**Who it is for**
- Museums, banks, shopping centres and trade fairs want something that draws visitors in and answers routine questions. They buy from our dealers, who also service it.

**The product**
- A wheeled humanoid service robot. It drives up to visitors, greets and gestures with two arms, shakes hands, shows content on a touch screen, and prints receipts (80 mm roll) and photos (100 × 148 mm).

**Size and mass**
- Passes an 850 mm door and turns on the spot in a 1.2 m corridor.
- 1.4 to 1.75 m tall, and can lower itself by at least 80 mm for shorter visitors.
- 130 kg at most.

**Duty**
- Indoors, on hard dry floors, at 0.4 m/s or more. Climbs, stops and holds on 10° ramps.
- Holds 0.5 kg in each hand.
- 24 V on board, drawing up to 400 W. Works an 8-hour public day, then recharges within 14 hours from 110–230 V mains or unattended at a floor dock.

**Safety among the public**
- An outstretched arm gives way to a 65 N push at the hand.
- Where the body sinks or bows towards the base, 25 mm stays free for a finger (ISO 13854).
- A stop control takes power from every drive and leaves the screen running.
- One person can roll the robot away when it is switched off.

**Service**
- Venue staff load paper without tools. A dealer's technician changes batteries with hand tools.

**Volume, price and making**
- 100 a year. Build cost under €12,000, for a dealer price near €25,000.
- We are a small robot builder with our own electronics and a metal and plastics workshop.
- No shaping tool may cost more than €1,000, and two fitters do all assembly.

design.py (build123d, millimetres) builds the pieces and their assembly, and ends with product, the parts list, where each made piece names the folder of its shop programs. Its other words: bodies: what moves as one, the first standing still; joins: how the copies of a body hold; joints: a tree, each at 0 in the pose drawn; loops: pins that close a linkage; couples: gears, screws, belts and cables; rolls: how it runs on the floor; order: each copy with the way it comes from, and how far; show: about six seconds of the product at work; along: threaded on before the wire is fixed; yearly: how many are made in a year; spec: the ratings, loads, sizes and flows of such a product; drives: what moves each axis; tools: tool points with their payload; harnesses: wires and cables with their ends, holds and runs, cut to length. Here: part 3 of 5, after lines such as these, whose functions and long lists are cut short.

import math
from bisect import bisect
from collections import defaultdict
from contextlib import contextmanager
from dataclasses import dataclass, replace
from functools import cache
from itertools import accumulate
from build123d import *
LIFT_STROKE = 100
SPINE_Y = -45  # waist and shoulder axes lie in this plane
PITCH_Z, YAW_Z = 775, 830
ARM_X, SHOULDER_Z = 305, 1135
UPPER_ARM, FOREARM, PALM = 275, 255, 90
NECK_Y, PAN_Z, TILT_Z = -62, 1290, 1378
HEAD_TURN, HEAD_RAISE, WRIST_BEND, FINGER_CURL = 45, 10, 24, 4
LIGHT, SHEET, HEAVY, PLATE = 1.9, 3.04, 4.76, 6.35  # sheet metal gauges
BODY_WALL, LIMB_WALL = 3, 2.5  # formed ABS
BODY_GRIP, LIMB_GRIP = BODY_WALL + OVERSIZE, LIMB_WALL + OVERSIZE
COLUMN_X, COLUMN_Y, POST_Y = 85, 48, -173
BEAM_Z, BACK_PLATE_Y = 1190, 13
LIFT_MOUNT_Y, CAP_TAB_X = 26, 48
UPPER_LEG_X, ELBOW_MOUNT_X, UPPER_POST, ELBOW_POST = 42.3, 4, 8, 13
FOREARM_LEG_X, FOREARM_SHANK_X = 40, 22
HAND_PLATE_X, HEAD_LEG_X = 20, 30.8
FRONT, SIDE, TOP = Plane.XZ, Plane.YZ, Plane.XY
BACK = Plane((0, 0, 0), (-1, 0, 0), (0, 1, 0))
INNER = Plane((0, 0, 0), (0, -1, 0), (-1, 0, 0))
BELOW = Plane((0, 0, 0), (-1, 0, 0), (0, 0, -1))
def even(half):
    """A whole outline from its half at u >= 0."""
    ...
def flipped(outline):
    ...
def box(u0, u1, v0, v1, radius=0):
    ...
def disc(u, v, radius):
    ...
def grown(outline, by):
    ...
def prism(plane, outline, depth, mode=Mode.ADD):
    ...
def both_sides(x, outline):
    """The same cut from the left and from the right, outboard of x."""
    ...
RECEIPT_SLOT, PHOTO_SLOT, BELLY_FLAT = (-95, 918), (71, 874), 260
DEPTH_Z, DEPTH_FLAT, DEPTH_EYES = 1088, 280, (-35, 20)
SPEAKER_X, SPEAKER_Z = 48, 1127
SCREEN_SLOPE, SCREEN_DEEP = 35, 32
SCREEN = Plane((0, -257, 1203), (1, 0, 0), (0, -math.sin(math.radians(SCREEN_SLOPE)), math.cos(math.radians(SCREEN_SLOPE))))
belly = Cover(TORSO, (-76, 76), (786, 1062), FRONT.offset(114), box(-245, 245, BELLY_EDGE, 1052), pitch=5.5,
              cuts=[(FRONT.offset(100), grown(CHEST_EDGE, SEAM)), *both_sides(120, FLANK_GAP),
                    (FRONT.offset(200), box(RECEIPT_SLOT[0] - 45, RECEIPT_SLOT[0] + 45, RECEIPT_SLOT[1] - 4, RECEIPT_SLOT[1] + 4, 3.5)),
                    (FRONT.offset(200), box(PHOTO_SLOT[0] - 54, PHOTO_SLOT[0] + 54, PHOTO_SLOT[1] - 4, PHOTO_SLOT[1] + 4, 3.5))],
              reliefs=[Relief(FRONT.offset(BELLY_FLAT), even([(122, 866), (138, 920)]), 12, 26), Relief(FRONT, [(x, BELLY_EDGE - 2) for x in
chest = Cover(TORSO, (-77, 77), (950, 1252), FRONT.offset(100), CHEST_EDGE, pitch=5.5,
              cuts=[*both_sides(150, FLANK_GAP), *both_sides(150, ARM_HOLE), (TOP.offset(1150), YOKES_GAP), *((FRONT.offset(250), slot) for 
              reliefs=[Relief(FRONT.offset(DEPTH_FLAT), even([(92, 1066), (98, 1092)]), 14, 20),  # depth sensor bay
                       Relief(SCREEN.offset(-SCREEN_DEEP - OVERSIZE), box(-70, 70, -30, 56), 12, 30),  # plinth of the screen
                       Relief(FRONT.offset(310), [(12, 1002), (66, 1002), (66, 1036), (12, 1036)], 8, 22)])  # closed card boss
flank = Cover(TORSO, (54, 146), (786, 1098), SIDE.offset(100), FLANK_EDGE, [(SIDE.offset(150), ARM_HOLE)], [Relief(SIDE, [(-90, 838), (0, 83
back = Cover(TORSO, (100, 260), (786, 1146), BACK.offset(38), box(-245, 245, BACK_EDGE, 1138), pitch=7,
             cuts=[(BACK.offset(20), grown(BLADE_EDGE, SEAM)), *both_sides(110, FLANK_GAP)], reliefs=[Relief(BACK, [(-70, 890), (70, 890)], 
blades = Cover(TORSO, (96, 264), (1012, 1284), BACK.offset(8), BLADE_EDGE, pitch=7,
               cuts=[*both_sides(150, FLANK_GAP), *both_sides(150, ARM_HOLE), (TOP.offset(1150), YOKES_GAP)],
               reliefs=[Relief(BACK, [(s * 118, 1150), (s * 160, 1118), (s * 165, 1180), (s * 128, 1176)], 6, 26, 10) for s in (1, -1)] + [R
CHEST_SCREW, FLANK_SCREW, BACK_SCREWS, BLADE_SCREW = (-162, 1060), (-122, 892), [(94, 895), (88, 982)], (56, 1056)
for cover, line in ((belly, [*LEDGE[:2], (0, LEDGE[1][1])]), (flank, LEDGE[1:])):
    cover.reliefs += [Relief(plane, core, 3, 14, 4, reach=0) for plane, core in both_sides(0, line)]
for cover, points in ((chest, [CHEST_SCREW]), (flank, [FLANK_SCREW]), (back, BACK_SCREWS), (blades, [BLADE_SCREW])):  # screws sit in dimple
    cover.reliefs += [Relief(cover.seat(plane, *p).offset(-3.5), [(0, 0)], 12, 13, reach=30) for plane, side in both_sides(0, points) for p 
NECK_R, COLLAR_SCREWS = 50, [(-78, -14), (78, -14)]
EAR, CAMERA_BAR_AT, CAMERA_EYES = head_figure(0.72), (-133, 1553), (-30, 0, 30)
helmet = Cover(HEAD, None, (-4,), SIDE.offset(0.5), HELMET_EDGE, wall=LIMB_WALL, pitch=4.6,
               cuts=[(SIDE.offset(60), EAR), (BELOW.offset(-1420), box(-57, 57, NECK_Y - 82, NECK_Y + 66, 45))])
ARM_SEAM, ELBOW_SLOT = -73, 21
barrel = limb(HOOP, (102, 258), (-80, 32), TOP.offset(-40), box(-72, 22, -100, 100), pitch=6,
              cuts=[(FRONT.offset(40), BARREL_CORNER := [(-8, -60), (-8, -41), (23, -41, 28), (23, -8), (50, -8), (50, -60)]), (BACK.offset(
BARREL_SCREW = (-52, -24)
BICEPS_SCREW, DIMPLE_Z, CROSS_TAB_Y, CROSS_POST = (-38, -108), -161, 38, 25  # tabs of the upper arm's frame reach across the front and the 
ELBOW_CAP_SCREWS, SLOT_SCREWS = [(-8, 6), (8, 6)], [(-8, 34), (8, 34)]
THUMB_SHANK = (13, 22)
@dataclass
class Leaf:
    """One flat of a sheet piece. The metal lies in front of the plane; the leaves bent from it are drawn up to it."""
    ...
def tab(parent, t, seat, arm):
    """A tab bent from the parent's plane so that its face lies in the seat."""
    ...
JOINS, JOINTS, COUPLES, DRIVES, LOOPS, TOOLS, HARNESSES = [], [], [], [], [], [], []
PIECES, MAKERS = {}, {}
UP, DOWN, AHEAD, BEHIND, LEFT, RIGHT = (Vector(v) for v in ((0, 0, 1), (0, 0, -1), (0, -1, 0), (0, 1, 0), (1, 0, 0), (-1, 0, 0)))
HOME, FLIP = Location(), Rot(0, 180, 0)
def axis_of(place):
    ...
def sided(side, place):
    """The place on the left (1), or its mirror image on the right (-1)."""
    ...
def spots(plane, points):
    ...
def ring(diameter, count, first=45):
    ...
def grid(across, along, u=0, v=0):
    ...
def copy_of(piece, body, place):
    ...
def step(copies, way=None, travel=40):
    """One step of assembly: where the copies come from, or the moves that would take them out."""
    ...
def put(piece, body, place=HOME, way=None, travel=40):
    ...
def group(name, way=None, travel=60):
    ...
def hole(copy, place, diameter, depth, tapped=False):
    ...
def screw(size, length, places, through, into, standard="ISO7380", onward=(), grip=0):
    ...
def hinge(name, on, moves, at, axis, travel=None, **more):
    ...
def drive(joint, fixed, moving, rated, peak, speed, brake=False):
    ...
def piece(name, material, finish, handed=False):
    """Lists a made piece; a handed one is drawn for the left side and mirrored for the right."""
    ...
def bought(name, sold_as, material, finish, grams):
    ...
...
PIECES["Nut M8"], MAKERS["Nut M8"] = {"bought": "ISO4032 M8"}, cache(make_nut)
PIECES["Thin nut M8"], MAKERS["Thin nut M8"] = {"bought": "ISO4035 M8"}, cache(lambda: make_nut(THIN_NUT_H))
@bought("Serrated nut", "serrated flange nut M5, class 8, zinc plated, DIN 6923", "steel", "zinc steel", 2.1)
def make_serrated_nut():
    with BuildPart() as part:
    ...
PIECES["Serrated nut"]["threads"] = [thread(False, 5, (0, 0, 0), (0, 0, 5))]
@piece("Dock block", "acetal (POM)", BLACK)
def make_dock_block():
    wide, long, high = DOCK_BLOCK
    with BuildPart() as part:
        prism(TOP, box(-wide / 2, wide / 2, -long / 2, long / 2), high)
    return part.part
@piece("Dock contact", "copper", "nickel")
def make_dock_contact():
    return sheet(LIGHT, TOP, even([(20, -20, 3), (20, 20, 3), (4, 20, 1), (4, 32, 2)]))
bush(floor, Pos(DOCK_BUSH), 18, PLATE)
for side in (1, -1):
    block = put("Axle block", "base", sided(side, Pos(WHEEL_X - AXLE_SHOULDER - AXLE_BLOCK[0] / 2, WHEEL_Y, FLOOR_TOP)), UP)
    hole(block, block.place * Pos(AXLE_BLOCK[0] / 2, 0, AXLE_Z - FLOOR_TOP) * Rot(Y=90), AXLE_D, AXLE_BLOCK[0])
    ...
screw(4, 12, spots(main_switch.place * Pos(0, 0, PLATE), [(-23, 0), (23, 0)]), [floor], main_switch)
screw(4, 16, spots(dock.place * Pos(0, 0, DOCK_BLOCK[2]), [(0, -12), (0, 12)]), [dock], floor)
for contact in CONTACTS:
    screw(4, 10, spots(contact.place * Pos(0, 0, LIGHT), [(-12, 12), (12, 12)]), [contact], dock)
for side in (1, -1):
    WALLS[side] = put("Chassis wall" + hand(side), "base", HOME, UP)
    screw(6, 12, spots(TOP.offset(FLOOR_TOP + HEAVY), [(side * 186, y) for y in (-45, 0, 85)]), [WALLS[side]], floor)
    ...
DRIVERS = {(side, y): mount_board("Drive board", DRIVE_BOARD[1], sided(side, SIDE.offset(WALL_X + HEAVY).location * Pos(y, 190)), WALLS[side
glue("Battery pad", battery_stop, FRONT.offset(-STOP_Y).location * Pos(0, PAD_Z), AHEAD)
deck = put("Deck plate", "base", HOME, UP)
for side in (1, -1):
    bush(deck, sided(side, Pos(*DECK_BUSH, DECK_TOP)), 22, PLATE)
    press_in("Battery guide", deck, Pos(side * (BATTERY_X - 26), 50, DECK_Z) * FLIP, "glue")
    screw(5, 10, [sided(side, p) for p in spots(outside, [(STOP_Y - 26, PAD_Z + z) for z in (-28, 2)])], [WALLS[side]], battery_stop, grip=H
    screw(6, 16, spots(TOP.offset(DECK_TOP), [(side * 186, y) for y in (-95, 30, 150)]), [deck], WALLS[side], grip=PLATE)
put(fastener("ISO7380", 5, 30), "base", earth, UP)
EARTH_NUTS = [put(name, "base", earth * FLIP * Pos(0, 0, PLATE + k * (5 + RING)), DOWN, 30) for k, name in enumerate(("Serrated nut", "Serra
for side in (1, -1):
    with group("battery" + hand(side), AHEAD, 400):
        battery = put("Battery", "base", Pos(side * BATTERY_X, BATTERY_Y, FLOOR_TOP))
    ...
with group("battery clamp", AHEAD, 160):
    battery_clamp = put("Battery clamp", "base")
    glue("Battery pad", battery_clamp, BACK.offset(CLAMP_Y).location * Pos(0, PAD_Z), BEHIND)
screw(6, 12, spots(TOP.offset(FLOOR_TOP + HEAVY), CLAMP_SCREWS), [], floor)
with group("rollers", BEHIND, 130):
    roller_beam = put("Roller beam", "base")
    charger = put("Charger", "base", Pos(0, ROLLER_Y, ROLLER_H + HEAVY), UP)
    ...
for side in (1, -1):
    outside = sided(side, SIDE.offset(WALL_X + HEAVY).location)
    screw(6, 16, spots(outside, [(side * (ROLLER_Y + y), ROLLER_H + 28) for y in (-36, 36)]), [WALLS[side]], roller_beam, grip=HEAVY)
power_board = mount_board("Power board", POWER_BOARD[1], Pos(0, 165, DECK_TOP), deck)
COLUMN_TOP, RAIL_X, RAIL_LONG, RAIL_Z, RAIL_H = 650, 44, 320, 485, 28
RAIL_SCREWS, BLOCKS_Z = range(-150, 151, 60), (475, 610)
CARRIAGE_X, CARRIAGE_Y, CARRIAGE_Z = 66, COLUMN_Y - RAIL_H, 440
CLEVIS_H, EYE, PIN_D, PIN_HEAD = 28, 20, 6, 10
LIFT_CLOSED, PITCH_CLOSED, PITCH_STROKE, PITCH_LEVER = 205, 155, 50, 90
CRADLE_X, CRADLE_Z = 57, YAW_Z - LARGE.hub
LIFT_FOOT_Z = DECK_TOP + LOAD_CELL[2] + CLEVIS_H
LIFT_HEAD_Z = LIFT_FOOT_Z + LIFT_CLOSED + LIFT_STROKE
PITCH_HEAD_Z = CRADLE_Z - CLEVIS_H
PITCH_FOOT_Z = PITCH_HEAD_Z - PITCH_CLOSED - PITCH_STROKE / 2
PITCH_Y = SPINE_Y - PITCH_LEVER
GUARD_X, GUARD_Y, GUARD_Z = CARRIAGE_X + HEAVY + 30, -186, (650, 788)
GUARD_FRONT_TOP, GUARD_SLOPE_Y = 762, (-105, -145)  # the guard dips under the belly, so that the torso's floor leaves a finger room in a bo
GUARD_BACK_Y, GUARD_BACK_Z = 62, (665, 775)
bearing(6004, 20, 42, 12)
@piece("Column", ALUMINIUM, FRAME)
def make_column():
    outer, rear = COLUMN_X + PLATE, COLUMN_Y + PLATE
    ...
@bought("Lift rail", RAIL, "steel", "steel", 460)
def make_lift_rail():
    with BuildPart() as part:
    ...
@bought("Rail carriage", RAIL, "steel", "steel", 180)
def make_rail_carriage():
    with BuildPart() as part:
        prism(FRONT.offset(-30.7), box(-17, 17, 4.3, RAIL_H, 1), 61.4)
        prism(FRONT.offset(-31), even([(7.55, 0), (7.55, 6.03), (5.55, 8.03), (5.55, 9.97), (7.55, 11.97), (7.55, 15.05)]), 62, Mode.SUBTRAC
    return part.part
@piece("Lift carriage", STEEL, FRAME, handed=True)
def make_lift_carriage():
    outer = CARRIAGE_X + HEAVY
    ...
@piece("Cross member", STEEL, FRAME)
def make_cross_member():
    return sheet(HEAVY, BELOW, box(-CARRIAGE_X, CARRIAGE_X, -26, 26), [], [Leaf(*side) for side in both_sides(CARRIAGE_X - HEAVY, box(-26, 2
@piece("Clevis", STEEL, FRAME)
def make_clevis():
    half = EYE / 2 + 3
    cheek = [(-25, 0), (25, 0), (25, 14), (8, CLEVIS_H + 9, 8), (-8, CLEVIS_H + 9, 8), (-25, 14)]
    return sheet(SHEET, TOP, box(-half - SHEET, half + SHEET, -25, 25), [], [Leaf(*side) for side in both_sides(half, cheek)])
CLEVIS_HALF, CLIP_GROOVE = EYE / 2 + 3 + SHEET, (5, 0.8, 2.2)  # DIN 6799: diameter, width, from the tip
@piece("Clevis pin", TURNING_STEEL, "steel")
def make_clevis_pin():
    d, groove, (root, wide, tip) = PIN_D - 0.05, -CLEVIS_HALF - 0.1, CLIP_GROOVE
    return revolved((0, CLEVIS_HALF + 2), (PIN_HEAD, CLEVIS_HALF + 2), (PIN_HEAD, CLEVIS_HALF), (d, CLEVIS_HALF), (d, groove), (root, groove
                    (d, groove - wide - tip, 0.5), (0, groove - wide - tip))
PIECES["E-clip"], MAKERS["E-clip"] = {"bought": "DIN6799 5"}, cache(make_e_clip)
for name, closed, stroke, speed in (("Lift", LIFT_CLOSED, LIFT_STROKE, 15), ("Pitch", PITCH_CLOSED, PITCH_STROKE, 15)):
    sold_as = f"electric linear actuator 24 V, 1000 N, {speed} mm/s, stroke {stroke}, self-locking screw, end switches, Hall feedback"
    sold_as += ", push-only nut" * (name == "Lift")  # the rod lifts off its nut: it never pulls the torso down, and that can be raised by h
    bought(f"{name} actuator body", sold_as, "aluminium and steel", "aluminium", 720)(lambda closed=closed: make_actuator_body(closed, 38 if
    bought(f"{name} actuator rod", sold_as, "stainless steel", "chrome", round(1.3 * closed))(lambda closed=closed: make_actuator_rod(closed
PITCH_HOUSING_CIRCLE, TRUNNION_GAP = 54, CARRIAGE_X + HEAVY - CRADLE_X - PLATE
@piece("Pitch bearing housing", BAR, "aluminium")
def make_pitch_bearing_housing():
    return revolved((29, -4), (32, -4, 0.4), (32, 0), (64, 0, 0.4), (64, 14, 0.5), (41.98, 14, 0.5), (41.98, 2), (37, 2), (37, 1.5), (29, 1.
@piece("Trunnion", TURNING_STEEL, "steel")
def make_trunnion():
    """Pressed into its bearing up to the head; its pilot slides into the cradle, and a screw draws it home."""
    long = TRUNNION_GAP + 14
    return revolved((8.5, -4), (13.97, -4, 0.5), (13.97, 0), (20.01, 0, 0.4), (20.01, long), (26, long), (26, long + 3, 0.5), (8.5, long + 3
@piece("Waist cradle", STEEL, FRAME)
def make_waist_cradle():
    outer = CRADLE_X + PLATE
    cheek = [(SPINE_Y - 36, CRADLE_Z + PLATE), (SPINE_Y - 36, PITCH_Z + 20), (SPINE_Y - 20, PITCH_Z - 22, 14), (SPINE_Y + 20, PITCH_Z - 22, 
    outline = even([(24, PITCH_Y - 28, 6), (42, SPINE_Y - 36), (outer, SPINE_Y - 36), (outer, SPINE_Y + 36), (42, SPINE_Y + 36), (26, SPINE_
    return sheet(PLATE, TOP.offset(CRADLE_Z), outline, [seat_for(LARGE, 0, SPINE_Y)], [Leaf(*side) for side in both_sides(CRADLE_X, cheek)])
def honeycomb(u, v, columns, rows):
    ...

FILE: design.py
@piece("Waist guard", ALUMINIUM, FRAME)
def make_waist_guard():
    bevel, (low, high) = 32, GUARD_Z
    outline = [(GUARD_Y + bevel, low), (14, low), (14, high), (GUARD_SLOPE_Y[0], high, 20), (GUARD_SLOPE_Y[1], GUARD_FRONT_TOP, 10), (GUARD_Y + bevel, GUARD_FRONT_TOP)]
    cheeks = []
    for side, (plane, edge) in zip((1, -1), both_sides(GUARD_X, outline)):
        corner = Plane((side * (GUARD_X - bevel), GUARD_Y, 0), (1, side, 0), (side, -1, 0))
        flank = Leaf(plane, edge, honeycomb(side * -52, 672, 5, 5) + honeycomb(side * -133, 672, 1, 4))
        cheeks.append(Leaf(corner, box(0, side * bevel * math.sqrt(2), low, GUARD_FRONT_TOP), [], [flank]))
    return sheet(LIGHT, FRONT.offset(-GUARD_Y), box(bevel - GUARD_X, GUARD_X - bevel, low, GUARD_FRONT_TOP), honeycomb(0, 672, 5, 4), cheeks)


@piece("Waist guard back", ALUMINIUM, FRAME)
def make_waist_guard_back():
    """Sinks over the column, and keeps fingers from its top edge and the rails."""
    bevel, half = 22, GUARD_X + LIGHT
    cheeks = []
    for side in (1, -1):
        corner = Plane((side * (half - bevel), GUARD_BACK_Y, 0), (-1, side, 0), (side, 1, 0))
        lap = Leaf(Plane(sided(side, SIDE.offset(half).location)), box(side * -2, side * (GUARD_BACK_Y - bevel), *GUARD_BACK_Z))
        cheeks.append(Leaf(corner, box(0, -side * bevel * math.sqrt(2), *GUARD_BACK_Z), [], [lap]))
    return sheet(LIGHT, BACK.offset(GUARD_BACK_Y), box(bevel - half, half - bevel, *GUARD_BACK_Z), [], cheeks)


@bought("Load cell", "planar load cell 2 kN with amplifier, 5 V, output 0.3 to 3 V", "steel", "steel", 150)
def make_load_cell():
    """Bridges a window of the deck and weighs the upper body. If a hand under any edge takes 50 N of that weight, lift and waist stop, and the lift rises again."""
    return case(*LOAD_CELL, 1)


def clevis(place, on):
    fork = put("Clevis", on.body, place, axis_of(place), 20)
    screw(5, 8, spots(place * Pos(0, 0, SHEET), [(0, -17), (0, 17)]), [fork], on, grip=SHEET)
    hole(fork, place * Pos(CLEVIS_HALF, 0, CLEVIS_H) * Rot(Y=90), PIN_D, 2 * CLEVIS_HALF)
    return fork


def pin(fork):
    place = Pos(fork.at(0, 0, CLEVIS_H)) * SIDE.location
    put("Clevis pin", fork.body, place, LEFT, 38)
    put("E-clip", fork.body, place * Pos(0, 0, -CLEVIS_HALF - 0.85), AHEAD, 12)


load_cell = put("Load cell", "base", Pos(0, LIFT_Y, DECK_TOP), UP)
screw(5, 14, spots(load_cell.place * Pos(0, 0, LOAD_CELL[2]), grid(26, 82)), [load_cell], deck, grip=LOAD_CELL[2])
lift_foot = clevis(load_cell.place * Pos(0, 0, LOAD_CELL[2]), load_cell)
lift_unit = copy_of("Lift actuator body", "lift actuator", Pos(0, LIFT_Y, LIFT_FOOT_Z)), copy_of("Lift actuator rod", "lift rod", Pos(0, LIFT_Y, LIFT_HEAD_Z))
step(lift_unit, UP)
pin(lift_foot)
with group("lift", UP, 380):
    column = put("Column", "base")
    blocks = []
    for side in (1, -1):
        rail = copy_of("Lift rail", "base", FRONT.offset(-COLUMN_Y).location * Pos(side * RAIL_X, RAIL_Z))
        blocks += [copy_of("Rail carriage", "carriage", rail.place * Pos(0, z - RAIL_Z)) for z in BLOCKS_Z]
        step([rail], AHEAD, 180)
        screw(4, 16, spots(rail.place * Pos(0, 0, 9.7), [(0, y) for y in RAIL_SCREWS]), [rail], column, "ISO4762")
        step(blocks[-2:], UP, 220)
    CARRIAGE = {side: put("Lift carriage" + hand(side), "carriage", HOME, [RIGHT * side * 12, AHEAD * 160]) for side in (1, -1)}
    for block, side in zip(blocks, (1, 1, -1, -1)):
        screw(4, 10, spots(block.place * Pos(0, 0, RAIL_H + HEAVY), grid(26, 26)), [CARRIAGE[side]], block)
    pitch_driver = mount_board("Drive board", DRIVE_BOARD[1], FRONT.offset(HEAVY - CARRIAGE_Y).location * Pos(0, 682), CARRIAGE[-1], CARRIAGE[1])
    forks, members = [], []
    for place in (Pos(0, LIFT_Y, LIFT_HEAD_Z + CLEVIS_H) * FLIP, Pos(0, PITCH_Y, PITCH_FOOT_Z - CLEVIS_H)):
        member = put("Cross member", "carriage", place, AHEAD, 150)
        for side, half in CARRIAGE.items():
            screw(6, 16, [sided(side, p) for p in spots(SIDE.offset(CARRIAGE_X + HEAVY), [tuple(member.at(0, y, -25))[1:] for y in (-15, 15)])], [half], member, grip=HEAVY)
        forks.append(clevis(place, member))
        members.append(member)
screw(6, 16, spots(TOP.offset(DECK_TOP + PLATE), grid(2 * COLUMN_X + 76, 104, 0, -43)), [column], deck, grip=PLATE)
pin(forks[0])
with group("waist", UP, 90):
    cradle = put("Waist cradle", "cradle")
    yaw = Servo("waist yaw", STOUT, Pos(0, SPINE_Y, CRADLE_Z) * Rot(Z=90), "cradle", "torso")
    yaw.mount(cradle)
    pitch_head = clevis(Pos(0, PITCH_Y, CRADLE_Z) * FLIP, cradle)
for side in (1, -1):
    out = LEFT * side
    with group("pitch bearing" + hand(side), out, 40):  # pressed together on the bench, where a sleeve 26 x 21 backs the inner ring through the housing's bore
        housing = put("Pitch bearing housing", "carriage", sided(side, Pos(CARRIAGE_X + HEAVY, SPINE_Y, PITCH_Z) * SIDE.location))
        rings = put_bearing(6004, "cradle", "carriage", housing.place * Pos(0, 0, 2), out)
        trunnion = put("Trunnion", "cradle", housing.place * Pos(0, 0, -TRUNNION_GAP), out)
    screw(5, 20, spots(housing.place * Pos(0, 0, 14), ring(PITCH_HOUSING_CIRCLE, 3, 270)), [housing], CARRIAGE[side])
    hole(cradle, trunnion.place * Pos(0, 0, 1), 14, PLATE + 2)
    put(fastener("ISO7380", 8, 40), "cradle", housing.place * Pos(0, 0, 17), out, 50)
    put("Nut M8", "cradle", trunnion.place * Pos(0, 0, -PLATE) * FLIP, [-out * 10, DOWN * 30, BEHIND * 150])
    JOINS += [(rings[0], trunnion, "press"), (rings[1], housing, "press")]
pitch_unit = copy_of("Pitch actuator body", "pitch actuator", Pos(0, PITCH_Y, PITCH_FOOT_Z)), copy_of("Pitch actuator rod", "pitch rod", Pos(0, PITCH_Y, PITCH_HEAD_Z))
step(pitch_unit, AHEAD, 100)
pin(forks[1])
pin(pitch_head)
JOINTS.append({"name": "lift", "type": "slide", "on": "base", "moves": "carriage", "at": (RAIL_X, COLUMN_Y - 10, BLOCKS_Z[0]), "axis": UP, "range": (-LIFT_STROKE, 0)})
hinge("lift actuator", "base", "lift actuator", (0, LIFT_Y, LIFT_FOOT_Z), LEFT, (-2, 2))
JOINTS.append({"name": "lift rod", "type": "slide", "on": "lift actuator", "moves": "lift rod", "at": (0, LIFT_Y, LIFT_FOOT_Z + 170), "axis": UP, "range": (-LIFT_STROKE, 0)})
LOOPS.append({"between": ["lift rod", "carriage"], "at": (0, LIFT_Y, LIFT_HEAD_Z), "axis": LEFT})
drive("lift", *lift_unit, 1000, 1500, 15, True)  # it moves only while the base stands; the brake of both actuators is their self-locking screw
hinge("waist pitch", "carriage", "cradle", (0, SPINE_Y, PITCH_Z), LEFT, (-15, 15))
hinge("pitch actuator", "carriage", "pitch actuator", (0, PITCH_Y, PITCH_FOOT_Z), LEFT, (-5, 5))
JOINTS.append({"name": "pitch rod", "type": "slide", "on": "pitch actuator", "moves": "pitch rod", "at": (0, PITCH_Y, PITCH_FOOT_Z + 100), "axis": UP, "range": (-PITCH_STROKE / 2, PITCH_STROKE / 2)})
LOOPS.append({"between": ["pitch rod", "cradle"], "at": (0, PITCH_Y, PITCH_HEAD_Z), "axis": LEFT})
drive("waist pitch", *pitch_unit, 82, 123, 9, True)  # the controller bows only on level ground, and as far as the lift's height allows
yaw.joint("cradle", "torso", UP, (-20, 20), 30)


# ================================================================== torso frame and equipment
TORSO_FLOOR = YAW_Z + HEAVY
STOREY = (BEAM_Z - TORSO_FLOOR - SHEET) / 2
SHELF_Z, BEAM_TOP = TORSO_FLOOR + STOREY, BEAM_Z + HEAVY
TORSO_WALL_X, TORSO_LEG_X, TORSO_WALL_Y, TORSO_SCREWS_Y, FLANGE_SCREW = 130, 158, (-100, 0), (-85, -12), 15
SLIDE, SLIDE_X, SLIDE_END, SLIDE_T = (45, 300, 12.7), 66, 70, 1.2
TRAY_Z, TRAY_HALF, TRAY_BACK, PRINTERS_Y = TORSO_FLOOR + SLIDE[2], 153, 96, BODY_WALL + 2 - BELLY_FLAT
SWING_X, BEAM_HALF = 228, 50  # face of the shoulder servo's hub; half the beam's width
PANEL_Y, SPEAKER, SPEAKER_Y = -235, (76, 90, 36), -222
LEDGE_Z = SPEAKER_Z - SPEAKER[2] / 2 - SHEET
SCREEN_SCREWS, SCREEN_LEAD = grid(96, 32, 0, -8), (0, -8)
SCREEN_MOUNT = SCREEN.offset(-SCREEN_DEEP - BODY_GRIP - HEAVY)

BELLY_LOW, BELLY_HIGH = tab_seats(belly, SIDE, [(-178, 884)]), tab_seats(belly, SIDE, [(-205, 972)])
CHEST_SEATS = tab_seats(chest, SIDE, [CHEST_SCREW])
FLANK_LOW, FLANK_HIGH = tab_seats(flank, SIDE, [FLANK_SCREW, (25, 884)]), tab_seats(flank, SIDE, [(-50, 975)])
BACK_LOW, BACK_HIGH = tab_seats(back, SIDE, BACK_SCREWS[:1]), tab_seats(back, SIDE, BACK_SCREWS[1:])
BLADE_SEATS = tab_seats(blades, SIDE, [BLADE_SCREW])


@piece("Torso floor", STEEL, FRAME)
def make_torso_floor():
    """Its legs carry the shelf over the sliding bay."""
    plane, outer, (y0, y1) = TOP.offset(YAW_Z), TORSO_LEG_X + HEAVY, TORSO_WALL_Y
    lip = box(TORSO_LEG_X - 36, outer, y0, y1)
    legs = [Leaf(*leg, [], [Leaf(TOP.offset(SHELF_Z - HEAVY), top)]) for leg, top in zip(both_sides(TORSO_LEG_X, box(y0, y1, YAW_Z, SHELF_Z)), (lip, flipped(lip)))]
    outline = even([(94, -232, 10), (138, -186, 10), (138, y0, 3), (outer, y0), (outer, y1), (138, y1, 3), (138, SLIDE_END, 24)])
    return sheet(HEAVY, plane, outline, [box(-36, 36, -212, -112, 16)], [*legs, *tabs(plane, HEAVY, BELLY_LOW + FLANK_LOW, [(122, -170), (122, -122), (122, 24)])])


@piece("Bay tray", ALUMINIUM, FRAME)
def make_bay_tray():
    plane, rear = TOP.offset(TRAY_Z), BACK.offset(TRAY_BACK)
    wall = Leaf(rear, even([(80, TRAY_Z), (80, 1004, 8)]), [box(-52, 52, 878, 976, 16)], [tab(rear, SHEET, seat, (-math.copysign(66, seat.origin.X), 988)) for seat in with_mirror(BACK_HIGH)])
    outline = even([(TRAY_HALF, PRINTERS_Y + 8, 24), (TRAY_HALF, -120, 10), (146, -110, 10), (146, -38, 10), (128, -20, 10), (128, 66, 6), (80, 66, 6), (80, TRAY_BACK + SHEET)])
    return sheet(SHEET, plane, outline, [box(-34, 34, -40, 60, 16)], [wall, *tabs(plane, SHEET, BACK_LOW, [(112, 45)])])


BAY_SLIDE = "ball-bearing drawer slide 45 x 300, full extension, locked in and out until its lever is pressed"
MIDDLE_RAIL, TRAY_RAIL, RACE_END = 37.4, 29.8, 3
FIXED_RAIL_SCREWS, TRAY_RAIL_SCREWS = [(0, -37), (0, -165), (0, -261)], [(0, -18), (0, -50), (0, -82)]


def channel(wide, web, lip):
    """Adds a rail with its web at one height and its lips reaching to another."""
    low, way = min(web, lip), math.copysign(SLIDE_T, lip - web)
    prism(TOP.offset(low), box(-wide / 2, wide / 2, -SLIDE[1], 0), abs(lip - web))
    prism(TOP.offset(low + way), box(3.75 - wide / 2, wide / 2 - 3.75, -SLIDE[1], 0), abs(lip - web), Mode.SUBTRACT)
    for spot in FIXED_RAIL_SCREWS if web else ():
        prism(TOP, disc(*spot, 5), SLIDE[2], Mode.SUBTRACT)


def races(apart, start=RACE_END, long=SLIDE[1] - 2 * RACE_END, radius=1.55, mode=Mode.SUBTRACT):
    for side in (1, -1):
        prism(FRONT.offset(start), disc(side * apart / 2, 8, radius), long, mode)


@bought("Slide fixed rail", BAY_SLIDE, "zinc steel", "zinc steel", 161)
def make_slide_fixed_rail():
    with BuildPart() as part:
        channel(SLIDE[0], 0, SLIDE[2] - 1.8)
        races(MIDDLE_RAIL)
    return part.part


@bought("Slide middle rail", BAY_SLIDE, "zinc steel", "zinc steel", 152)
def make_slide_middle_rail():
    with BuildPart() as part:
        channel(MIDDLE_RAIL, 3.8, SLIDE[2] - 1.4)
        for apart, start in ((TRAY_RAIL, RACE_END), (MIDDLE_RAIL, SLIDE[1] / 2 + RACE_END)):
            races(apart, start, SLIDE[1] / 2 - 2 * RACE_END, 1.5, Mode.ADD)
    return part.part


@bought("Slide tray rail", BAY_SLIDE, "zinc steel", "zinc steel", 122)
def make_slide_tray_rail():
    with BuildPart() as part:
        channel(TRAY_RAIL, SLIDE[2], 5.1)
        races(TRAY_RAIL)
        for spot in TRAY_RAIL_SCREWS:
            prism(TOP.offset(SLIDE[2] - 5), disc(*spot, 4), 5)
        prism(TOP.offset(5.1), box(TRAY_RAIL / 2 - 3, TRAY_RAIL / 2, 0, 18), 6)  # lever
    return part.part


@piece("Torso wall", ALUMINIUM, FRAME, handed=True)
def make_torso_wall():
    outer, inner, (y0, y1) = TORSO_WALL_X + SHEET, TORSO_WALL_X - 28, TORSO_WALL_Y
    outline = [(y0, 0), (y1, 0), (y1, 12), (BACK_PLATE_Y, 12), (BACK_PLATE_Y, STOREY - 12), (y1, STOREY - 12), (y1, STOREY), (y0 + 6, STOREY), (y0 + 6, STOREY - 12), (y0, STOREY - 12)]
    return sheet(SHEET, SIDE.offset(TORSO_WALL_X), outline, [box(-76, -16, 36, STOREY - 26, 16)],
                 [Leaf(TOP, box(TORSO_WALL_X, TORSO_LEG_X, y0, y1)), Leaf(TOP.offset(STOREY - SHEET), box(inner, outer, y0 + 6, y1)), Leaf(FRONT.offset(-BACK_PLATE_Y), box(inner, outer, 12, STOREY - 12))])


@piece("Torso shelf", ALUMINIUM, FRAME)
def make_torso_shelf():
    plane, front = TOP.offset(SHELF_Z), PANEL_Y - SHEET
    ledge = Leaf(TOP.offset(LEDGE_Z), even([(90, front), (90, -176, 6), (14, -176, 6), (14, -218, 6)]))
    panel = Leaf(FRONT.offset(-PANEL_Y), even([(140, SHELF_Z), (140, SHELF_Z + 24, 6), (90, 1080, 10), (90, LEDGE_Z + SHEET)]), [disc(0, DEPTH_Z - 4, 9)], [ledge])
    return sheet(SHEET, plane, even([(140, front), (140, -215), (160, -195), (160, 8, 10)]), [box(-104, 104, -190, -30, 20)],
                 [panel, *tabs(plane, SHEET, BELLY_HIGH + CHEST_SEATS + FLANK_HIGH + BLADE_SEATS, [(140, -185), (145, -150), (145, -50), (148, -4)])])


@piece("Back plate", ALUMINIUM, FRAME)
def make_back_plate():
    outline = even([(133, SHELF_Z + 14, 6), (133, 1180, 8), (160, 1200, 8), (160, 1230, 8), (50, 1230, 10), (45, 1268, 8)])
    return sheet(SHEET, BACK.offset(BACK_PLATE_Y), outline, [box(-98, 98, 1146, 1186, 14), box(-40, 40, 1200, 1236, 12)])


@piece("Shoulder beam", STEEL, FRAME)
def make_shoulder_beam():
    face = SWING_X - LARGE.hub
    cheek = [(SPINE_Y - y, *rest) for y, *rest in even([(BEAM_HALF, BEAM_TOP), (BEAM_HALF, SHOULDER_Z - BEAM_HALF, BEAM_HALF - 1)])]
    seat = seat_for(LARGE, SPINE_Y, SHOULDER_Z)
    return sheet(HEAVY, TOP.offset(BEAM_Z), box(-face - HEAVY, face + HEAVY, SPINE_Y - BEAM_HALF, SPINE_Y + BEAM_HALF), [],
                 [Leaf(*side, [window]) for side, window in zip(both_sides(face, cheek), (seat, flipped(seat)))])


@piece("Shoulder rib", STEEL, FRAME)
def make_shoulder_rib():
    """One on each edge of the beam and down its cheeks; it dips in the middle, under the screen's bracket and the neck's cables."""
    outer, knee, low, high = SWING_X - LARGE.hub + HEAVY, SHOULDER_Z - 4, BEAM_Z - 10, BEAM_Z + 25
    under = [(40, BEAM_Z - 24, 20), (62, low, 20), (140, low, 30), (outer - 12, knee, 6), (outer, knee)]
    return sheet(SHEET, FRONT.offset(-SHEET / 2), even([*under, (outer, BEAM_TOP - 2, 10), (165, high, 30), (62, high, 10), (42, BEAM_TOP - 1, 6)]))


@piece("Screen bracket", STEEL, FRAME)
def make_screen_bracket():
    slope = Leaf(SCREEN_MOUNT, box(-60, 60, -36, 44), [disc(*SCREEN_LEAD, 12)])
    return sheet(HEAVY, TOP.offset(BEAM_TOP), even([(60, -202), (60, -160, 20), (38, -115, 20), (38, -40, 6)]), [], [slope])


RECEIPT_PRINTER, PHOTO_PRINTER, COMPUTER, CONVERTER, DEPTH_CAMERA = (112, 128, 118), (178, 134, 63), (128, 128, 52), (74, 74, 32), (164, 30, 32)
VESA, COMPUTER_FOOT = grid(75, 75), 3  # VESA 75
CASSETTE, CASSETTE_OUT, CASSETTE_Z = (112, 160, 17), 96, 4  # for sheets of 100 x 148
PRINTERS = {"Receipt": (RECEIPT_PRINTER, -92, RECEIPT_SLOT, 84, 0), "Photo": (PHOTO_PRINTER, 63, PHOTO_SLOT, 104, CASSETTE_OUT)}  # size, x, slot, width of its mouth, set back by


def make_printer(size, x, slot, wide, cassette):
    """The receipt roll drops in from above."""
    u, v = slot[0] - x, slot[1] - TRAY_Z - SHEET
    with BuildPart() as part:
        add(case(*size, 12))
        prism(FRONT.offset(size[1] / 2 - 10), box(u - wide / 2, u + wide / 2, v - 1.5, v + 1.5), 10, Mode.SUBTRACT)
        if cassette:
            prism(BACK.offset(size[1] / 2 - 10), box(-u - wide / 2, wide / 2 - u, v - 1.5, v + 1.5), 10, Mode.SUBTRACT)
            prism(BACK.offset(-size[1] / 2), box(-u - CASSETTE[0] / 2, CASSETTE[0] / 2 - u, CASSETTE_Z, CASSETTE_Z + CASSETTE[2]), CASSETTE[1] - cassette, Mode.SUBTRACT)
    return part.part


bought("Receipt printer", "kiosk thermal printer for 80 mm paper, USB, 12 V 50 W", "steel and ABS", BLACK, 1500)(lambda: make_printer(*PRINTERS["Receipt"]))
DYE_PRINTER = "dye-sublimation photo printer with a plug-in cassette for 100 x 148 paper, USB, 12 V 50 W"
bought("Photo printer", DYE_PRINTER, "ABS", BLACK, 900)(lambda: make_printer(*PRINTERS["Photo"]))
bought("Paper cassette", DYE_PRINTER, "ABS", "dark grey plastic", 90)(lambda: case(*CASSETTE))
bought("Converter", "DC-DC converter 24 V to 12 V 15 A, potted, fused", "aluminium", "aluminium", 300)(lambda: case(*CONVERTER))
bought("Depth camera", "structured-light depth camera, USB", "ABS", BLACK, 300)(lambda: case(*DEPTH_CAMERA, 6))


@bought("Computer", "kiosk computer with Wi-Fi, sound amplifier and fan, 12 V 60 W, VESA 75", "aluminium", "dark grey paint", 1100)
def make_computer():
    with BuildPart() as part:
        add(case(*COMPUTER, 10))
        for foot in VESA:
            prism(BELOW, disc(*foot, 5), COMPUTER_FOOT)
    return part.part


@bought("Speaker", "full-range oval loudspeaker in a closed box 76 x 90 x 36, 4 ohm, 25 W", "ABS and NdFeB", BLACK, 190)
def make_speaker():
    wide, long, high = SPEAKER
    with BuildPart() as part:
        add(case(*SPEAKER))
        prism(FRONT.offset(long / 2 - 4), box(5 - wide / 2, wide / 2 - 5, 3, high - 3, 14), 4, Mode.SUBTRACT)
    return part.part


torso_floor = put("Torso floor", "torso", HOME, UP)
yaw.carry(torso_floor, HEAVY)
SLIDES = {}
for side in (1, -1):
    place = Pos(side * SLIDE_X, SLIDE_END, TORSO_FLOOR)
    SLIDES[side] = [copy_of(f"Slide {rail} rail", body, place) for rail, body in (("fixed", "torso"), ("middle", "bay rail" + hand(side)), ("tray", "bay"))]
    step(SLIDES[side], UP)
    screw(4, 6, spots(place * Pos(0, 0, SLIDE_T), FIXED_RAIL_SCREWS), SLIDES[side][:1], torso_floor, onward=[UP * 8])
# The printers are loaded in a bay that pulls out backwards with the service cover; the slides' levers are reached from under that.
with group("bay", BEHIND, 380):
    tray = put("Bay tray", "bay")
    printers = {name: put(name + " printer", "bay", Pos(x, PRINTERS_Y + set_back + size[1] / 2, TRAY_Z + SHEET), UP) for name, (size, x, *_, set_back) in PRINTERS.items()}
    for printer, across, along in zip(printers.values(), ((-134, -98), (0, 136)), ((-225, -150), (-140, -50))):
        screw(4, 8, [Pos(x, y, TRAY_Z) * FLIP for x in across for y in along], [tray], printer)
    put("Paper cassette", "bay", Pos(PHOTO_SLOT[0], PRINTERS_Y + CASSETTE[1] / 2, TRAY_Z + SHEET + CASSETTE_Z), AHEAD, 70)
for rails in SLIDES.values():
    screw(4, 8, spots(rails[2].place * Pos(0, 0, SLIDE[2] + SHEET), TRAY_RAIL_SCREWS), [tray], rails[2])
drawn_out = {}
for fixed, moving in (SLIDES[1][:2], SLIDES[-1][:2], SLIDES[1][1:]):
    JOINTS.append({"name": moving.body, "type": "slide", "on": fixed.body, "moves": moving.body, "at": fixed.at(0, -SLIDE[1] / 4, SLIDE[2] / 2), "axis": BEHIND, "range": (0, SLIDE[1] / 2),
                   "holds_by": [fixed, moving], **({"after": drawn_out} if drawn_out else {})})
    drawn_out = {**drawn_out, moving.body: SLIDE[1] / 2}
with group("shelf", UP):
    shelf = put("Torso shelf", "torso")
    SPEAKERS = {side: put("Speaker", "torso", Pos(side * SPEAKER_X, SPEAKER_Y, LEDGE_Z + SHEET), UP) for side in (1, -1)}
    for speaker in SPEAKERS.values():
        screw(4, 8, spots(speaker.place * Pos(0, 38, -SHEET) * FLIP, [(-22, 0), (22, 0)]), [shelf], speaker)
    depth_camera = put("Depth camera", "torso", FRONT.offset(SHEET - PANEL_Y).location * Pos(0, DEPTH_Z), AHEAD)
    screw(4, 8, spots(depth_camera.place * Pos(0, 0, -SHEET) * FLIP, [(-50, 0), (50, 0)]), [shelf], depth_camera)
TORSO_WALLS = {}
for side in (1, -1):
    TORSO_WALLS[side] = put("Torso wall" + hand(side), "torso", Pos(0, 0, SHELF_Z + SHEET), UP)
    screw(5, 12, spots(TOP.offset(SHELF_Z + 2 * SHEET), [(side * (TORSO_WALL_X + FLANGE_SCREW), y) for y in TORSO_SCREWS_Y]), [TORSO_WALLS[side], shelf], torso_floor)
with group("shoulders", UP, 110):
    beam = put("Shoulder beam", "torso")
    for way in (-1, 1):
        JOINS.append((put("Shoulder rib", "torso", Pos(0, SPINE_Y + way * (BEAM_HALF + SHEET / 2)), BEHIND * way), beam, "weld"))  # TIG fillets
    for side in (1, -1):
        Servo("shoulder swing" + hand(side), LARGE, sided(side, Pos(SWING_X - LARGE.hub, SPINE_Y, SHOULDER_Z) * SIDE.location), "torso", "shoulder" + hand(side)).mount(beam)
for side in (1, -1):
    screw(5, 12, spots(TOP.offset(BEAM_TOP), [(side * (TORSO_WALL_X - FLANGE_SCREW), y) for y in TORSO_SCREWS_Y]), [beam], TORSO_WALLS[side], grip=HEAVY)
with group("electronics", BEHIND, 130):
    back_plate = put("Back plate", "torso")
    rack = BACK.offset(BACK_PLATE_Y + SHEET).location
    computer = put("Computer", "torso", FRONT.offset(COMPUTER_FOOT - BACK_PLATE_Y).location * Pos(0, 1082), AHEAD)
    screw(4, 10, spots(computer.place * Pos(0, 0, -COMPUTER_FOOT - SHEET) * FLIP, VESA), [back_plate], computer)
    converter = put("Converter", "torso", rack * Pos(-80, 1088), BEHIND)
    screw(4, 10, spots(converter.place * Pos(0, 0, -SHEET) * FLIP, [(0, -26), (0, 26)]), [back_plate], converter)
    motion_board = mount_board("Motion board", MOTION_BOARD[1], rack * Pos(45, 1080), back_plate)
for side, wall in TORSO_WALLS.items():
    screw(5, 10, spots(wall.place * rack, [(side * (FLANGE_SCREW - TORSO_WALL_X), z) for z in (26, STOREY - 26)]), [back_plate], wall, grip=SHEET)
screen_bracket = put("Screen bracket", "torso", HOME, UP)
screw(5, 10, spots(TOP.offset(BEAM_TOP + HEAVY), grid(56, 32, 0, -68)), [screen_bracket], beam)

# ================================================================== neck and the inside of the head
NECK_POSE = Pos(0, NECK_Y, 0) * Rot(Z=HEAD_TURN) * Pos(0, -NECK_Y, 0)
GAZE = AHEAD.rotate(Axis.Z, HEAD_TURN)
HEAD_POSE = NECK_POSE * Pos(0, NECK_Y, TILT_Z) * Rot(X=-HEAD_RAISE) * Pos(0, -NECK_Y, -TILT_Z)
NECK_MOUNT_X, TILT_X, HEAD_WEB_Z, NECK_TUBE, NECK_WALL = 44, HEAD_LEG_X - TALL.hub, 1490, (1289, 1350), 2
FACE_SLOPE, MATRIX, CAMERA_BAR, HEAD_CONVERTER = 13, (160, 160, 14), (92, 18, 10), (46, 32, 18)
HELMET_SEATS = tab_seats(helmet, BELOW, [(-52, -146), (-52, 32)])  # under the chin and the tail
FACE_MOUNT = Plane((0, -161, 1438), (1, 0, 0), (0, -math.cos(math.radians(FACE_SLOPE)), math.sin(math.radians(FACE_SLOPE))))


@piece("Neck mount", STEEL, FRAME)
def make_neck_mount():
    face, outer = PAN_Z - SMALL.hub, NECK_MOUNT_X + SHEET
    foot = box(NECK_MOUNT_X, 72, NECK_Y - 30, NECK_Y + 30)
    outline = even([(26, NECK_Y - 39, 8), (36, NECK_Y - 30), (outer, NECK_Y - 30), (outer, NECK_Y + 30), (36, NECK_Y + 30), (26, NECK_Y + 36, 8)])
    legs = both_sides(NECK_MOUNT_X, box(NECK_Y - 30, NECK_Y + 30, BEAM_TOP, face + SHEET))
    return sheet(SHEET, TOP.offset(face), outline, [seat_for(SMALL, 0, NECK_Y)], [Leaf(*leg, [], [Leaf(TOP.offset(BEAM_TOP), sole)]) for leg, sole in zip(legs, (foot, flipped(foot)))])


@piece("Neck link", STEEL, FRAME)
def make_neck_link():
    leg = [(NECK_Y + y, z, *r) for y, z, *r in even([(28, PAN_Z), (28, TILT_Z - 50, 20), (37, TILT_Z - 22, 20), (37, TILT_Z + 37, 36)])]
    foot = [(TILT_X + HEAVY, NECK_Y - 28), (TILT_X + HEAVY, NECK_Y + 28), (-25, NECK_Y + 28, 24), (-25, NECK_Y - 28, 24)]
    return sheet(HEAVY, TOP.offset(PAN_Z), foot, [], [Leaf(SIDE.offset(TILT_X), leg, [seat_for(SMALL, NECK_Y, TILT_Z)])])


@piece("Neck cover", "aluminium 6063-T6", FRAME)
def make_neck_cover():
    high = NECK_TUBE[1] - NECK_TUBE[0]
    return revolved((2 * (NECK_R - NECK_WALL), 0), (2 * NECK_R, 0), (2 * NECK_R, high), (2 * (NECK_R - NECK_WALL), high))

@piece("Head frame", ALUMINIUM, FRAME)
def make_head_frame():
    outer, top = HEAD_LEG_X + SHEET, HEAD_WEB_Z + SHEET
    long_leg = [(-124, top), (-124, 1424, 10), (NECK_Y - 26, 1405, 10), (NECK_Y - 26, TILT_Z - 26, 25), (NECK_Y + 26, TILT_Z - 26, 25), (NECK_Y + 26, top)]
    short_leg = flipped([(-124, top), (-124, 1472, 8), (-148, 1456, 8), (-148, 1432, 8), (NECK_Y + 26, 1440, 8), (NECK_Y + 26, top)])
    seats, tail_arm = with_mirror(HELMET_SEATS), (-48, 1460)
    legs = [Leaf(plane, outline, [], [tab(plane, SHEET, *each) for each in zip(*ends)])
            for plane, outline, ends in ((SIDE.offset(HEAD_LEG_X), long_leg, (seats[:2], [(-114, 1452), tail_arm])),
                                         (INNER.offset(HEAD_LEG_X), short_leg, (seats[2:], flipped([(-137, 1444), tail_arm]))))]
    return sheet(SHEET, TOP.offset(HEAD_WEB_Z), even([(22, -149), (22, -124), (outer, -124), (outer, NECK_Y + 26)]), [], [*legs, Leaf(FACE_MOUNT.offset(-SHEET), box(-22, 22, -34, 55))])


@piece("Camera bracket", ALUMINIUM, FRAME)
def make_camera_bracket():
    y, z = CAMERA_BAR_AT
    return sheet(LIGHT, TOP.offset(HEAD_WEB_Z + SHEET), box(-22, 22, y, y + 28), [], [Leaf(BACK.offset(y), box(-22, 22, HEAD_WEB_Z + SHEET, z + 8))])


bought("Face matrix", "RGB LED matrix 64 x 64, 2.5 mm pitch, with USB controller and self-powered hub, 5 V 4 A", "FR4 and PC", BLACK, 190)(lambda: case(*MATRIX, 2))
bought("Head converter", "DC-DC converter 24 V to 5 V 6 A, potted, short-circuit proof", "aluminium", "aluminium", 45)(lambda: case(*HEAD_CONVERTER))


@bought("Camera bar", "camera module: 1280 x 720 and 1920 x 1080 cameras and a microphone, USB", "FR4", BLACK, 25)
def make_camera_bar():
    with BuildPart() as part:
        add(case(*CAMERA_BAR))
        for x in CAMERA_EYES:
            prism(TOP.offset(CAMERA_BAR[2]), disc(x, 0, 5), 4)
    return part.part


EAR_MODULE = (32, 26, 7)
bought("Ear module", "RGB status light and capacitive touch module, 5 V", "FR4", "white paint", 8)(lambda: case(*EAR_MODULE))

with group("neck", UP):
    neck_mount = put("Neck mount", "torso")
    pan = Servo("neck pan", SMALL, Pos(0, NECK_Y, PAN_Z - SMALL.hub) * Rot(Z=90), "torso", "neck", travel=100, turn=HEAD_TURN,
                keys=(AHEAD + LEFT, BEHIND + RIGHT), hub_keys=(GAZE, -GAZE))
    pan.mount(neck_mount)
    neck_link = put("Neck link", "neck", NECK_POSE, UP)
    pan.carry(neck_link, HEAVY)
    tilt = Servo("neck tilt", TALL, NECK_POSE * Pos(TILT_X, NECK_Y, TILT_Z) * SIDE.location, "neck", "head", turn=-HEAD_RAISE, keys=(DOWN + GAZE, DOWN - GAZE), hub_keys=(GAZE, -GAZE))
    tilt.mount(neck_link)
screw(5, 8, spots(TOP.offset(BEAM_TOP + SHEET), grid(126, 40, 0, NECK_Y)), [neck_mount], beam)
pan.joint("torso", "neck", UP, (-60 - HEAD_TURN, 60 - HEAD_TURN))
tilt.joint("neck", "head", tilt.axis, (HEAD_RAISE - 20, HEAD_RAISE + 20), 60)  # turned by over 45 degrees, the controller keeps the chin above the shoulder


# ================================================================== links of the left arm, about the shoulder's centre
SHOULDER = Pos(ARM_X, SPINE_Y, SHOULDER_Z)
SWING_FACE, LIFT_FACE = SWING_X - ARM_X, LIFT_MOUNT_Y + LARGE.hub
ELBOW_Z, ELBOW_FACE, FOREARM_TOP, WRIST_Z = -UPPER_ARM, ELBOW_MOUNT_X + TALL.hub, -336, -UPPER_ARM - FOREARM
WRIST_SERVO_Y, WRIST_PIVOT_Y, CABLE_HOLE_Z, FOREARM_KNEE = -17, 20, -54, -396
HAND_FRONT, HAND_REAR = WRIST_SERVO_Y - HORN_Z, WRIST_PIVOT_Y + SHEET + 0.3
FINGER_SERVO_Z, FINGER_TRAVEL, FINGER_W, FINGERS_Y, KNUCKLE_PIN = -58, 74.5, 21, (-36.2, -11.5, 11.5), 5
PHALANGES = [(31, 9, 4), (24, 8.5, 14), (22, 7.5, 22)]  # length, half thickness, bend from the palm's line
THUMB_PHALANGES, THUMB_X, THUMB_SCREWS = [(26, 10.5, 22), (24, 10.5, 36)], -43, [(0, -6), (0, 6)]
KNUCKLE_D, CRANK_ROOM, CRANK_PLAY = 18, PLATE + 0.3, 0.03
LITTLE_W, LEG = HORN_Z - 0.4, 25  # LEG: half the width of the frames
CAP_SCREWS, ELBOW_SCREWS, ELBOW_PLATE_SCREWS = [(-22, 18), (22, 18), (0, -2), (0, -26)], [(0, ELBOW_Z), (18, ELBOW_Z), (0, ELBOW_Z - 18)], [(-14, -160), (14, -160)]
RIB_SCREW, WRIST_RANGE, WRIST_STOP = (14, -149), (-20, 31.5), 11.5


@piece("Shoulder link", STEEL, FRAME, handed=True)
def make_shoulder_link():
    base = [(LIFT_MOUNT_Y + PLATE, -36), (LIFT_MOUNT_Y + PLATE, 14), (18, 14), (18, 34, 8), (0, 36), (-36, 36, 30), (-36, -52, 6), (9, -52, 3), (9, -36)]
    leg = [(SWING_FACE, 14), (SWING_FACE, -36), (-50, -36, 20), (-28, -46.5, 30), (46.5, -46.5, 46), (46.5, 46.5, 46), (-19.5, 46.5, 46), (-51, 14, 4)]
    return sheet(PLATE, SIDE.offset(SWING_FACE), base, [], [Leaf(BACK.offset(LIFT_MOUNT_Y), flipped(leg), [seat_for(LARGE)])])


BARREL_SEATS = tab_seats(barrel, FRONT, [BARREL_SCREW]) + tab_seats(barrel, BACK, flipped([BARREL_SCREW]))
BARREL_BRACKET_SCREWS = [(-28, -45), (4, -45)]


@piece("Barrel bracket", ALUMINIUM, FRAME, handed=True)
def make_barrel_bracket():
    plane = SIDE.offset(SWING_FACE + PLATE)
    return sheet(LIGHT, plane, box(-56, 56, -54, -38, 6), [], [tab(plane, LIGHT, seat, (math.copysign(45, seat.origin.Y), -42)) for seat in BARREL_SEATS])


@piece("Lift link", STRONG_STEEL, FRAME, handed=True)
def make_lift_link():
    rear, outer = LIFT_FACE + HEAVY, CAP_TAB_X + HEAVY
    foot = [(-28, -26, 20), (28, -26, 10), (30, -16), (outer, -16), (outer, 16), (28, 16, 2), (28, rear), (-28, rear)]
    plate = Leaf(BACK.offset(LIFT_FACE), even([(28, ARM_SEAM), (28, -61), (35, -52, 8), (35, 35, 34)]))
    cap_tab = Leaf(SIDE.offset(CAP_TAB_X), even([(16, ARM_SEAM), (16, -30, 20), (10, 0, 10), (28, 12, 4), (28, 24, 5)]))
    return sheet(HEAVY, TOP.offset(ARM_SEAM), foot, [], [plate, cap_tab])


def twist_web(gauge, face, leg_x, legs, half=LEG):
    """The top of a limb's frame, under which its twist servo hangs."""
    outline = even([(22, -37, 14), (33, -half - 4), (33, -half), (leg_x + gauge, -half), (leg_x + gauge, half), (33, half), (33, half + 4), (22, 37, 14)])
    return sheet(gauge, TOP.offset(face), outline, [seat_for(SMALL)], legs)


@piece("Upper arm frame", STEEL, FRAME, handed=True)
def make_upper_arm_frame():
    face, root = ARM_SEAM - TALL.hub, 32
    across = lambda plane, z, end: Leaf(plane.offset(CROSS_TAB_Y), box(*(x * plane.x_dir.X for x in (end, UPPER_LEG_X + HEAVY)), z - 8, z + 8), arm=(plane.z_dir.Y * 13, z))
    cross_tabs = [across(FRONT, DIMPLE_Z, -6), across(FRONT, ELBOW_Z + SLOT_SCREWS[0][1], -14), across(BACK, ELBOW_Z + ELBOW_CAP_SCREWS[0][1], -14)]
    outer = Leaf(SIDE.offset(UPPER_LEG_X), even([(root, face), (root, -118, 40), (LEG, -146, 40), (LEG, ELBOW_Z - LEG, 22)]), [box(-11, 11, -252, -182, 10)], cross_tabs)
    return twist_web(HEAVY, face, UPPER_LEG_X, [outer, Leaf(INNER.offset(UPPER_LEG_X), even([(root, face), (root, -118, 40), (LEG, RIB_SCREW[1] - 9, 6)]))], root)


@piece("Elbow plate", STEEL, FRAME, handed=True)
def make_elbow_plate():
    knee, across = -218, UPPER_LEG_X - HEAVY - ELBOW_MOUNT_X
    top = Leaf(SIDE.offset(UPPER_LEG_X - HEAVY), box(-25, 25, knee + across, -150))
    ramp = Leaf(Plane((ELBOW_MOUNT_X, 0, knee), (0, 1, 0), (1, 0, -1)), box(-25, 25, 0, across * math.sqrt(2)), [], [top])
    return sheet(HEAVY, SIDE.offset(ELBOW_MOUNT_X), even([(37, ELBOW_Z - 37, 36), (37, ELBOW_Z + 22, 20), (25, ELBOW_Z + 42, 10), (25, knee)]), [seat_for(SMALL, 0, ELBOW_Z)], [ramp])


@piece("Elbow rib", STEEL, FRAME, handed=True)
def make_elbow_rib():
    """One on each edge of the elbow's plate. Screwed to the frame's inner leg, they close a box, whose two legs take a side load by pull and push."""
    inner, top, low, ring_top = -UPPER_LEG_X, RIB_SCREW[1] + 9, RIB_SCREW[1] - 25, ELBOW_Z + 28
    plate = [(32, -152, 3), (UPPER_LEG_X - 1, -152), (UPPER_LEG_X - 1, -186), (ELBOW_MOUNT_X + 4, -219), (ELBOW_MOUNT_X + 4, -227), (ELBOW_MOUNT_X, -227), (ELBOW_MOUNT_X, ring_top)]
    outline = [(inner, low), (inner, top), (-32, top, 3), (-16, -164, 10), (20, -164, 10), *plate, (-14, ring_top, 4), (inner + 7, low)]
    return sheet(LIGHT, FRONT.offset(LEG), outline, [], [Leaf(SIDE.offset(inner), box(-LEG - LIGHT, -5, low, top))])


@piece("Elbow guard", ALUMINIUM, FRAME, handed=True)
def make_elbow_guard():
    """Closes the slot in front of the elbow's servo, beside the way of the link."""
    front, knee = FRONT.offset(CROSS_TAB_Y + HEAVY), -16
    chin = Leaf(Plane(front.from_local_coords((0, knee)), LEFT, AHEAD + DOWN), box(-19, 9, -22, 0))
    return sheet(LIGHT, front, [(-19, knee), (9, knee), (9, 26, 3), (19, 26, 3), (19, 48, 6), (-19, 48, 6)], [], [chin])


@piece("Shell strap", STEEL, FRAME)
def make_shell_strap():
    return sheet(SHEET, TOP, box(-13, 13, -5, 5, 3))


@piece("Elbow link", STRONG_STEEL, FRAME)
def make_elbow_link():
    low = FOREARM_TOP + SHEET - ELBOW_Z
    return sheet(HEAVY, SIDE.offset(-HEAVY / 2), even([(8, low + 22, 7), (8, low), (30, low), (27, -10, 20), (27, 27, 26)]))


@piece("Elbow foot", STEEL, FRAME)
def make_elbow_foot():
    return sheet(SHEET, TOP, box(-26, 26, -33, 33, 12))


@piece("Forearm frame", STEEL, FRAME, handed=True)
def make_forearm_frame():
    face, knee, across = FOREARM_TOP - SMALL.hub, FOREARM_KNEE, FOREARM_LEG_X - FOREARM_SHANK_X
    y0, y1, fork_top, outer = WRIST_SERVO_Y, WRIST_PIVOT_Y + SHEET, WRIST_Z + 42, FOREARM_SHANK_X + SHEET
    cheek = lambda low: [(outer, fork_top), (-16, fork_top, 5), (-16, low, 10), (14, low, 10), (14, WRIST_Z + 16), (outer, WRIST_Z + 16)]
    fork = [Leaf(FRONT.offset(-y0 - SHEET), cheek(WRIST_Z - 20), [[(x, WRIST_Z + y, r) for x, y, r in grown(MINI_CASE, 0.2)]]), Leaf(FRONT.offset(-y1), cheek(WRIST_Z - WRIST_STOP - 5.5))]
    shank = Leaf(SIDE.offset(FOREARM_SHANK_X), box(y0, y1, WRIST_Z + 16, knee - 1.5 * across), [], fork)
    ramp = Leaf(Plane((FOREARM_LEG_X, 0, knee), (0, 1, 0), (1.5, 0, -1)), box(y0, y1, -across * math.hypot(1, 1.5), 0), [], [shank])
    leg = [(y0, knee), (y1, knee), (y1, face - 18), (LEG, face - 16), (LEG, face), (-LEG, face), (-LEG, face - 16), (y0, knee + 12)]
    return twist_web(SHEET, face, FOREARM_LEG_X, [Leaf(SIDE.offset(FOREARM_LEG_X), leg, [], [ramp]), Leaf(INNER.offset(FOREARM_LEG_X), flipped(leg))])


@piece("Forearm rib", STEEL, FRAME)
def make_forearm_rib():
    """Stands on the frame's rear edge, and ties both legs to the wrist's fork: 100 N sideways on the hand makes under 150 MPa in it."""
    leg, top = FOREARM_LEG_X + SHEET, FOREARM_KNEE + 30
    yoke = [(-leg, FOREARM_KNEE - 26, 14), (-leg, top, 3), (-27.5, top, 3), (-27.5, -410, 6), (27.5, -410, 6), (27.5, top, 3), (leg, top, 3), (leg, FOREARM_KNEE - 4, 20)]
    return sheet(SHEET, FRONT.offset(-SHEET / 2), [*yoke, (34, -450, 40), (34, -490, 10), (22, -506, 4), (8, -506, 4), (8, -489, 4), (18, -489, 1.5), (18, -440, 12)])


def arc_slot(radius, wide, start, end):
    """A slot round the origin, between two angles from straight down."""
    half, (a, b) = wide / 2, (math.radians(angle) for angle in (start, end))
    point = lambda r, angle, on=0: (r * math.sin(angle) + on * math.cos(angle), on * math.sin(angle) - r * math.cos(angle))
    flank = lambda r: [(*point(r, a, -half), half), (*point(r / math.cos((b - a) / 2), (a + b) / 2), r), (*point(r, b, half), half)]
    return flank(radius + half) + flank(radius - half)[::-1]


@piece("Hand frame", ALUMINIUM, FRAME, handed=True)
def make_hand_frame():
    """When the wrist's clutch has given way, an end of the curved slot meets a pin of the forearm, which takes the load off the servo."""
    outer, knuckle, front, rear = HAND_PLATE_X + LIGHT, -PALM - 7, HAND_FRONT - LIGHT, HAND_REAR + LIGHT
    wrist_end = [(outer, -20), (15, -20), (15, 15, 14), (-15, 15, 14)]
    knuckle_end = [(-7, knuckle, 6), (7, knuckle, 6), (15, -76), (outer, -76)]
    return sheet(LIGHT, SIDE.offset(HAND_PLATE_X), [(front, -20), (front, -50), (-rear + 6, -50), (-rear + 6, -56), (-rear, -56), (-rear, -76), (rear, -76), (rear, -20)], [], [
        Leaf(FRONT.offset(-HAND_FRONT), [*wrist_end, (-15, -20, 10), (0, -50, 4), (outer, -50)]),
        Leaf(FRONT.offset(HAND_REAR), [(outer, -56), (4, -56, 4), (-7, -80, 10), *knuckle_end]),
        Leaf(FRONT.offset(-rear), [*wrist_end, (-15, -78, 10), *knuckle_end], [[(x, FINGER_SERVO_Z + y, r) for x, y, r in grown(MINI_CASE, 0.2)], arc_slot(WRIST_STOP, 4.4, *WRIST_RANGE)]),
    ])


def finger(wide, size, crank=False, phalanges=PHALANGES):
    """The phalanges in one piece, on a knuckle about the z axis; the finger points toward -y and curls toward -x."""
    with BuildPart() as part:
        turned((0, -wide / 2), (KNUCKLE_D, -wide / 2, 1), (KNUCKLE_D, wide / 2, 1), (0, wide / 2))
        root = Vector()
        for k, (long, half, bend) in enumerate(phalanges):
            long, narrow, tip = long * size, wide - 1.5 * (k + 1), k == len(phalanges) - 1
            with BuildPart(mode=Mode.PRIVATE) as phalanx:
                prism(TOP.offset(-narrow / 2), even([(half - 0.4, -2, 5), (half - 1, 2 - long - 6 * tip, 5 + tip)]), narrow)
                fillet(phalanx.edges().filter_by(Plane.XY), 4)
            add(Pos(root) * Rot(Z=-bend) * phalanx.part)
            prism(TOP.offset(3 - narrow / 2), disc(root.X, root.Y, half - 2.2), narrow - 6)
            root += Vector(0, -long).rotate(Axis.Z, -bend)
        if crank:
            prism(TOP.offset(wide / 2 - CRANK_ROOM), disc(0, 0, KNUCKLE_D / 2 + 0.4), CRANK_ROOM, Mode.SUBTRACT)
    return part.part


piece("Finger", FILAMENT, "dark grey plastic")(lambda: finger(FINGER_W, 1))
piece("Little finger", FILAMENT, "dark grey plastic", handed=True)(lambda: mirror(finger(LITTLE_W, 0.85, True), Plane.XY))


@piece("Thumb", FILAMENT, "dark grey plastic")
def make_thumb():
    """Its shank passes the palm and is screwed to the hand's frame."""
    wide, high = THUMB_SHANK
    with BuildPart() as part:
        add(finger(FINGER_W, 1, phalanges=THUMB_PHALANGES))
        prism(BACK.offset(1), box(-high / 2, high / 2, -wide / 2, wide / 2, 2), HAND_PLATE_X - THUMB_X - 1)
    return part.part


@piece("Finger crank", STEEL, FRAME)
def make_finger_crank():
    """Cross-pinned to the knuckle pin, beside the little finger's knuckle."""
    with BuildPart() as part:
        prism(TOP.offset(-PLATE / 2), disc(0, 0, KNUCKLE_D / 2), PLATE)
        prism(Plane(Pos(0, 0, -PLATE / 2) * Rot(Z=FINGER_TRAVEL / 2)), box(0, CRANK + 4.5, -4.5, 4.5, 4), PLATE)
    return part.part


@piece("Finger link", STEEL, FRAME)
def make_finger_link():
    long = PALM + FINGER_SERVO_Z
    return sheet(LIGHT, TOP, box(-4.5, 4.5, -long - 4.5, 4.5, 4.5))


@bought("Shoulder screw", "low-head shoulder screw 4 x 2.5, M3 x 4", "stainless steel", "steel", 0.9)
def make_shoulder_screw():
    with BuildPart() as part:
        turned((0, -4), (3, -4, 0.3), (3, 0), (3.95, 0), (3.95, 2.5), (7, 2.5), (7, 4.5, 0.3), (0, 4.5))
        prism(TOP.offset(3), hexagon(2), 2, Mode.SUBTRACT)
    return part.part

PIECES["Shoulder screw"]["threads"] = [thread(True, 3, (0, 0, 0), (0, 0, -4))]

SPRING_PIN_D = 2  # nominal diameter: that of the drilled hole
SPRING_PIN_L = 16  # length
SPRING_PIN_WALL = 0.4  # wall thickness
SPRING_PIN_CHAMFER = 0.45  # length of the tapered ends
SPRING_PIN_SLOT = 0.24  # slot width, fitted


def make_spring_pin_pin():
    with BuildPart() as pin:
        with Locations((0, 0, -SPRING_PIN_L / 2)):
            Cylinder(SPRING_PIN_D / 2, SPRING_PIN_L)
            chamfer(pin.edges().filter_by(GeomType.CIRCLE), SPRING_PIN_CHAMFER, 0.5 * SPRING_PIN_WALL)
            Cylinder(SPRING_PIN_D / 2 - SPRING_PIN_WALL, SPRING_PIN_L, mode=Mode.SUBTRACT)
        with Locations((0, -SPRING_PIN_D / 2, -SPRING_PIN_L / 2)):
            Box(SPRING_PIN_SLOT, SPRING_PIN_D, SPRING_PIN_L, mode=Mode.SUBTRACT)
    return pin.part


bought("Spring pin", "slotted spring pin ISO 8752 2 x 16, heavy duty, 2.82 kN", "spring steel", "blackened steel", 0.236)(make_spring_pin_pin)


@piece("Knuckle pin", TURNING_STEEL, "steel")
def make_knuckle_pin():
    """Ground bar, drilled across for the spring pin of each finger."""
    return revolved((0, 0), (KNUCKLE_PIN, 0), (KNUCKLE_PIN, 86), (0, 86))
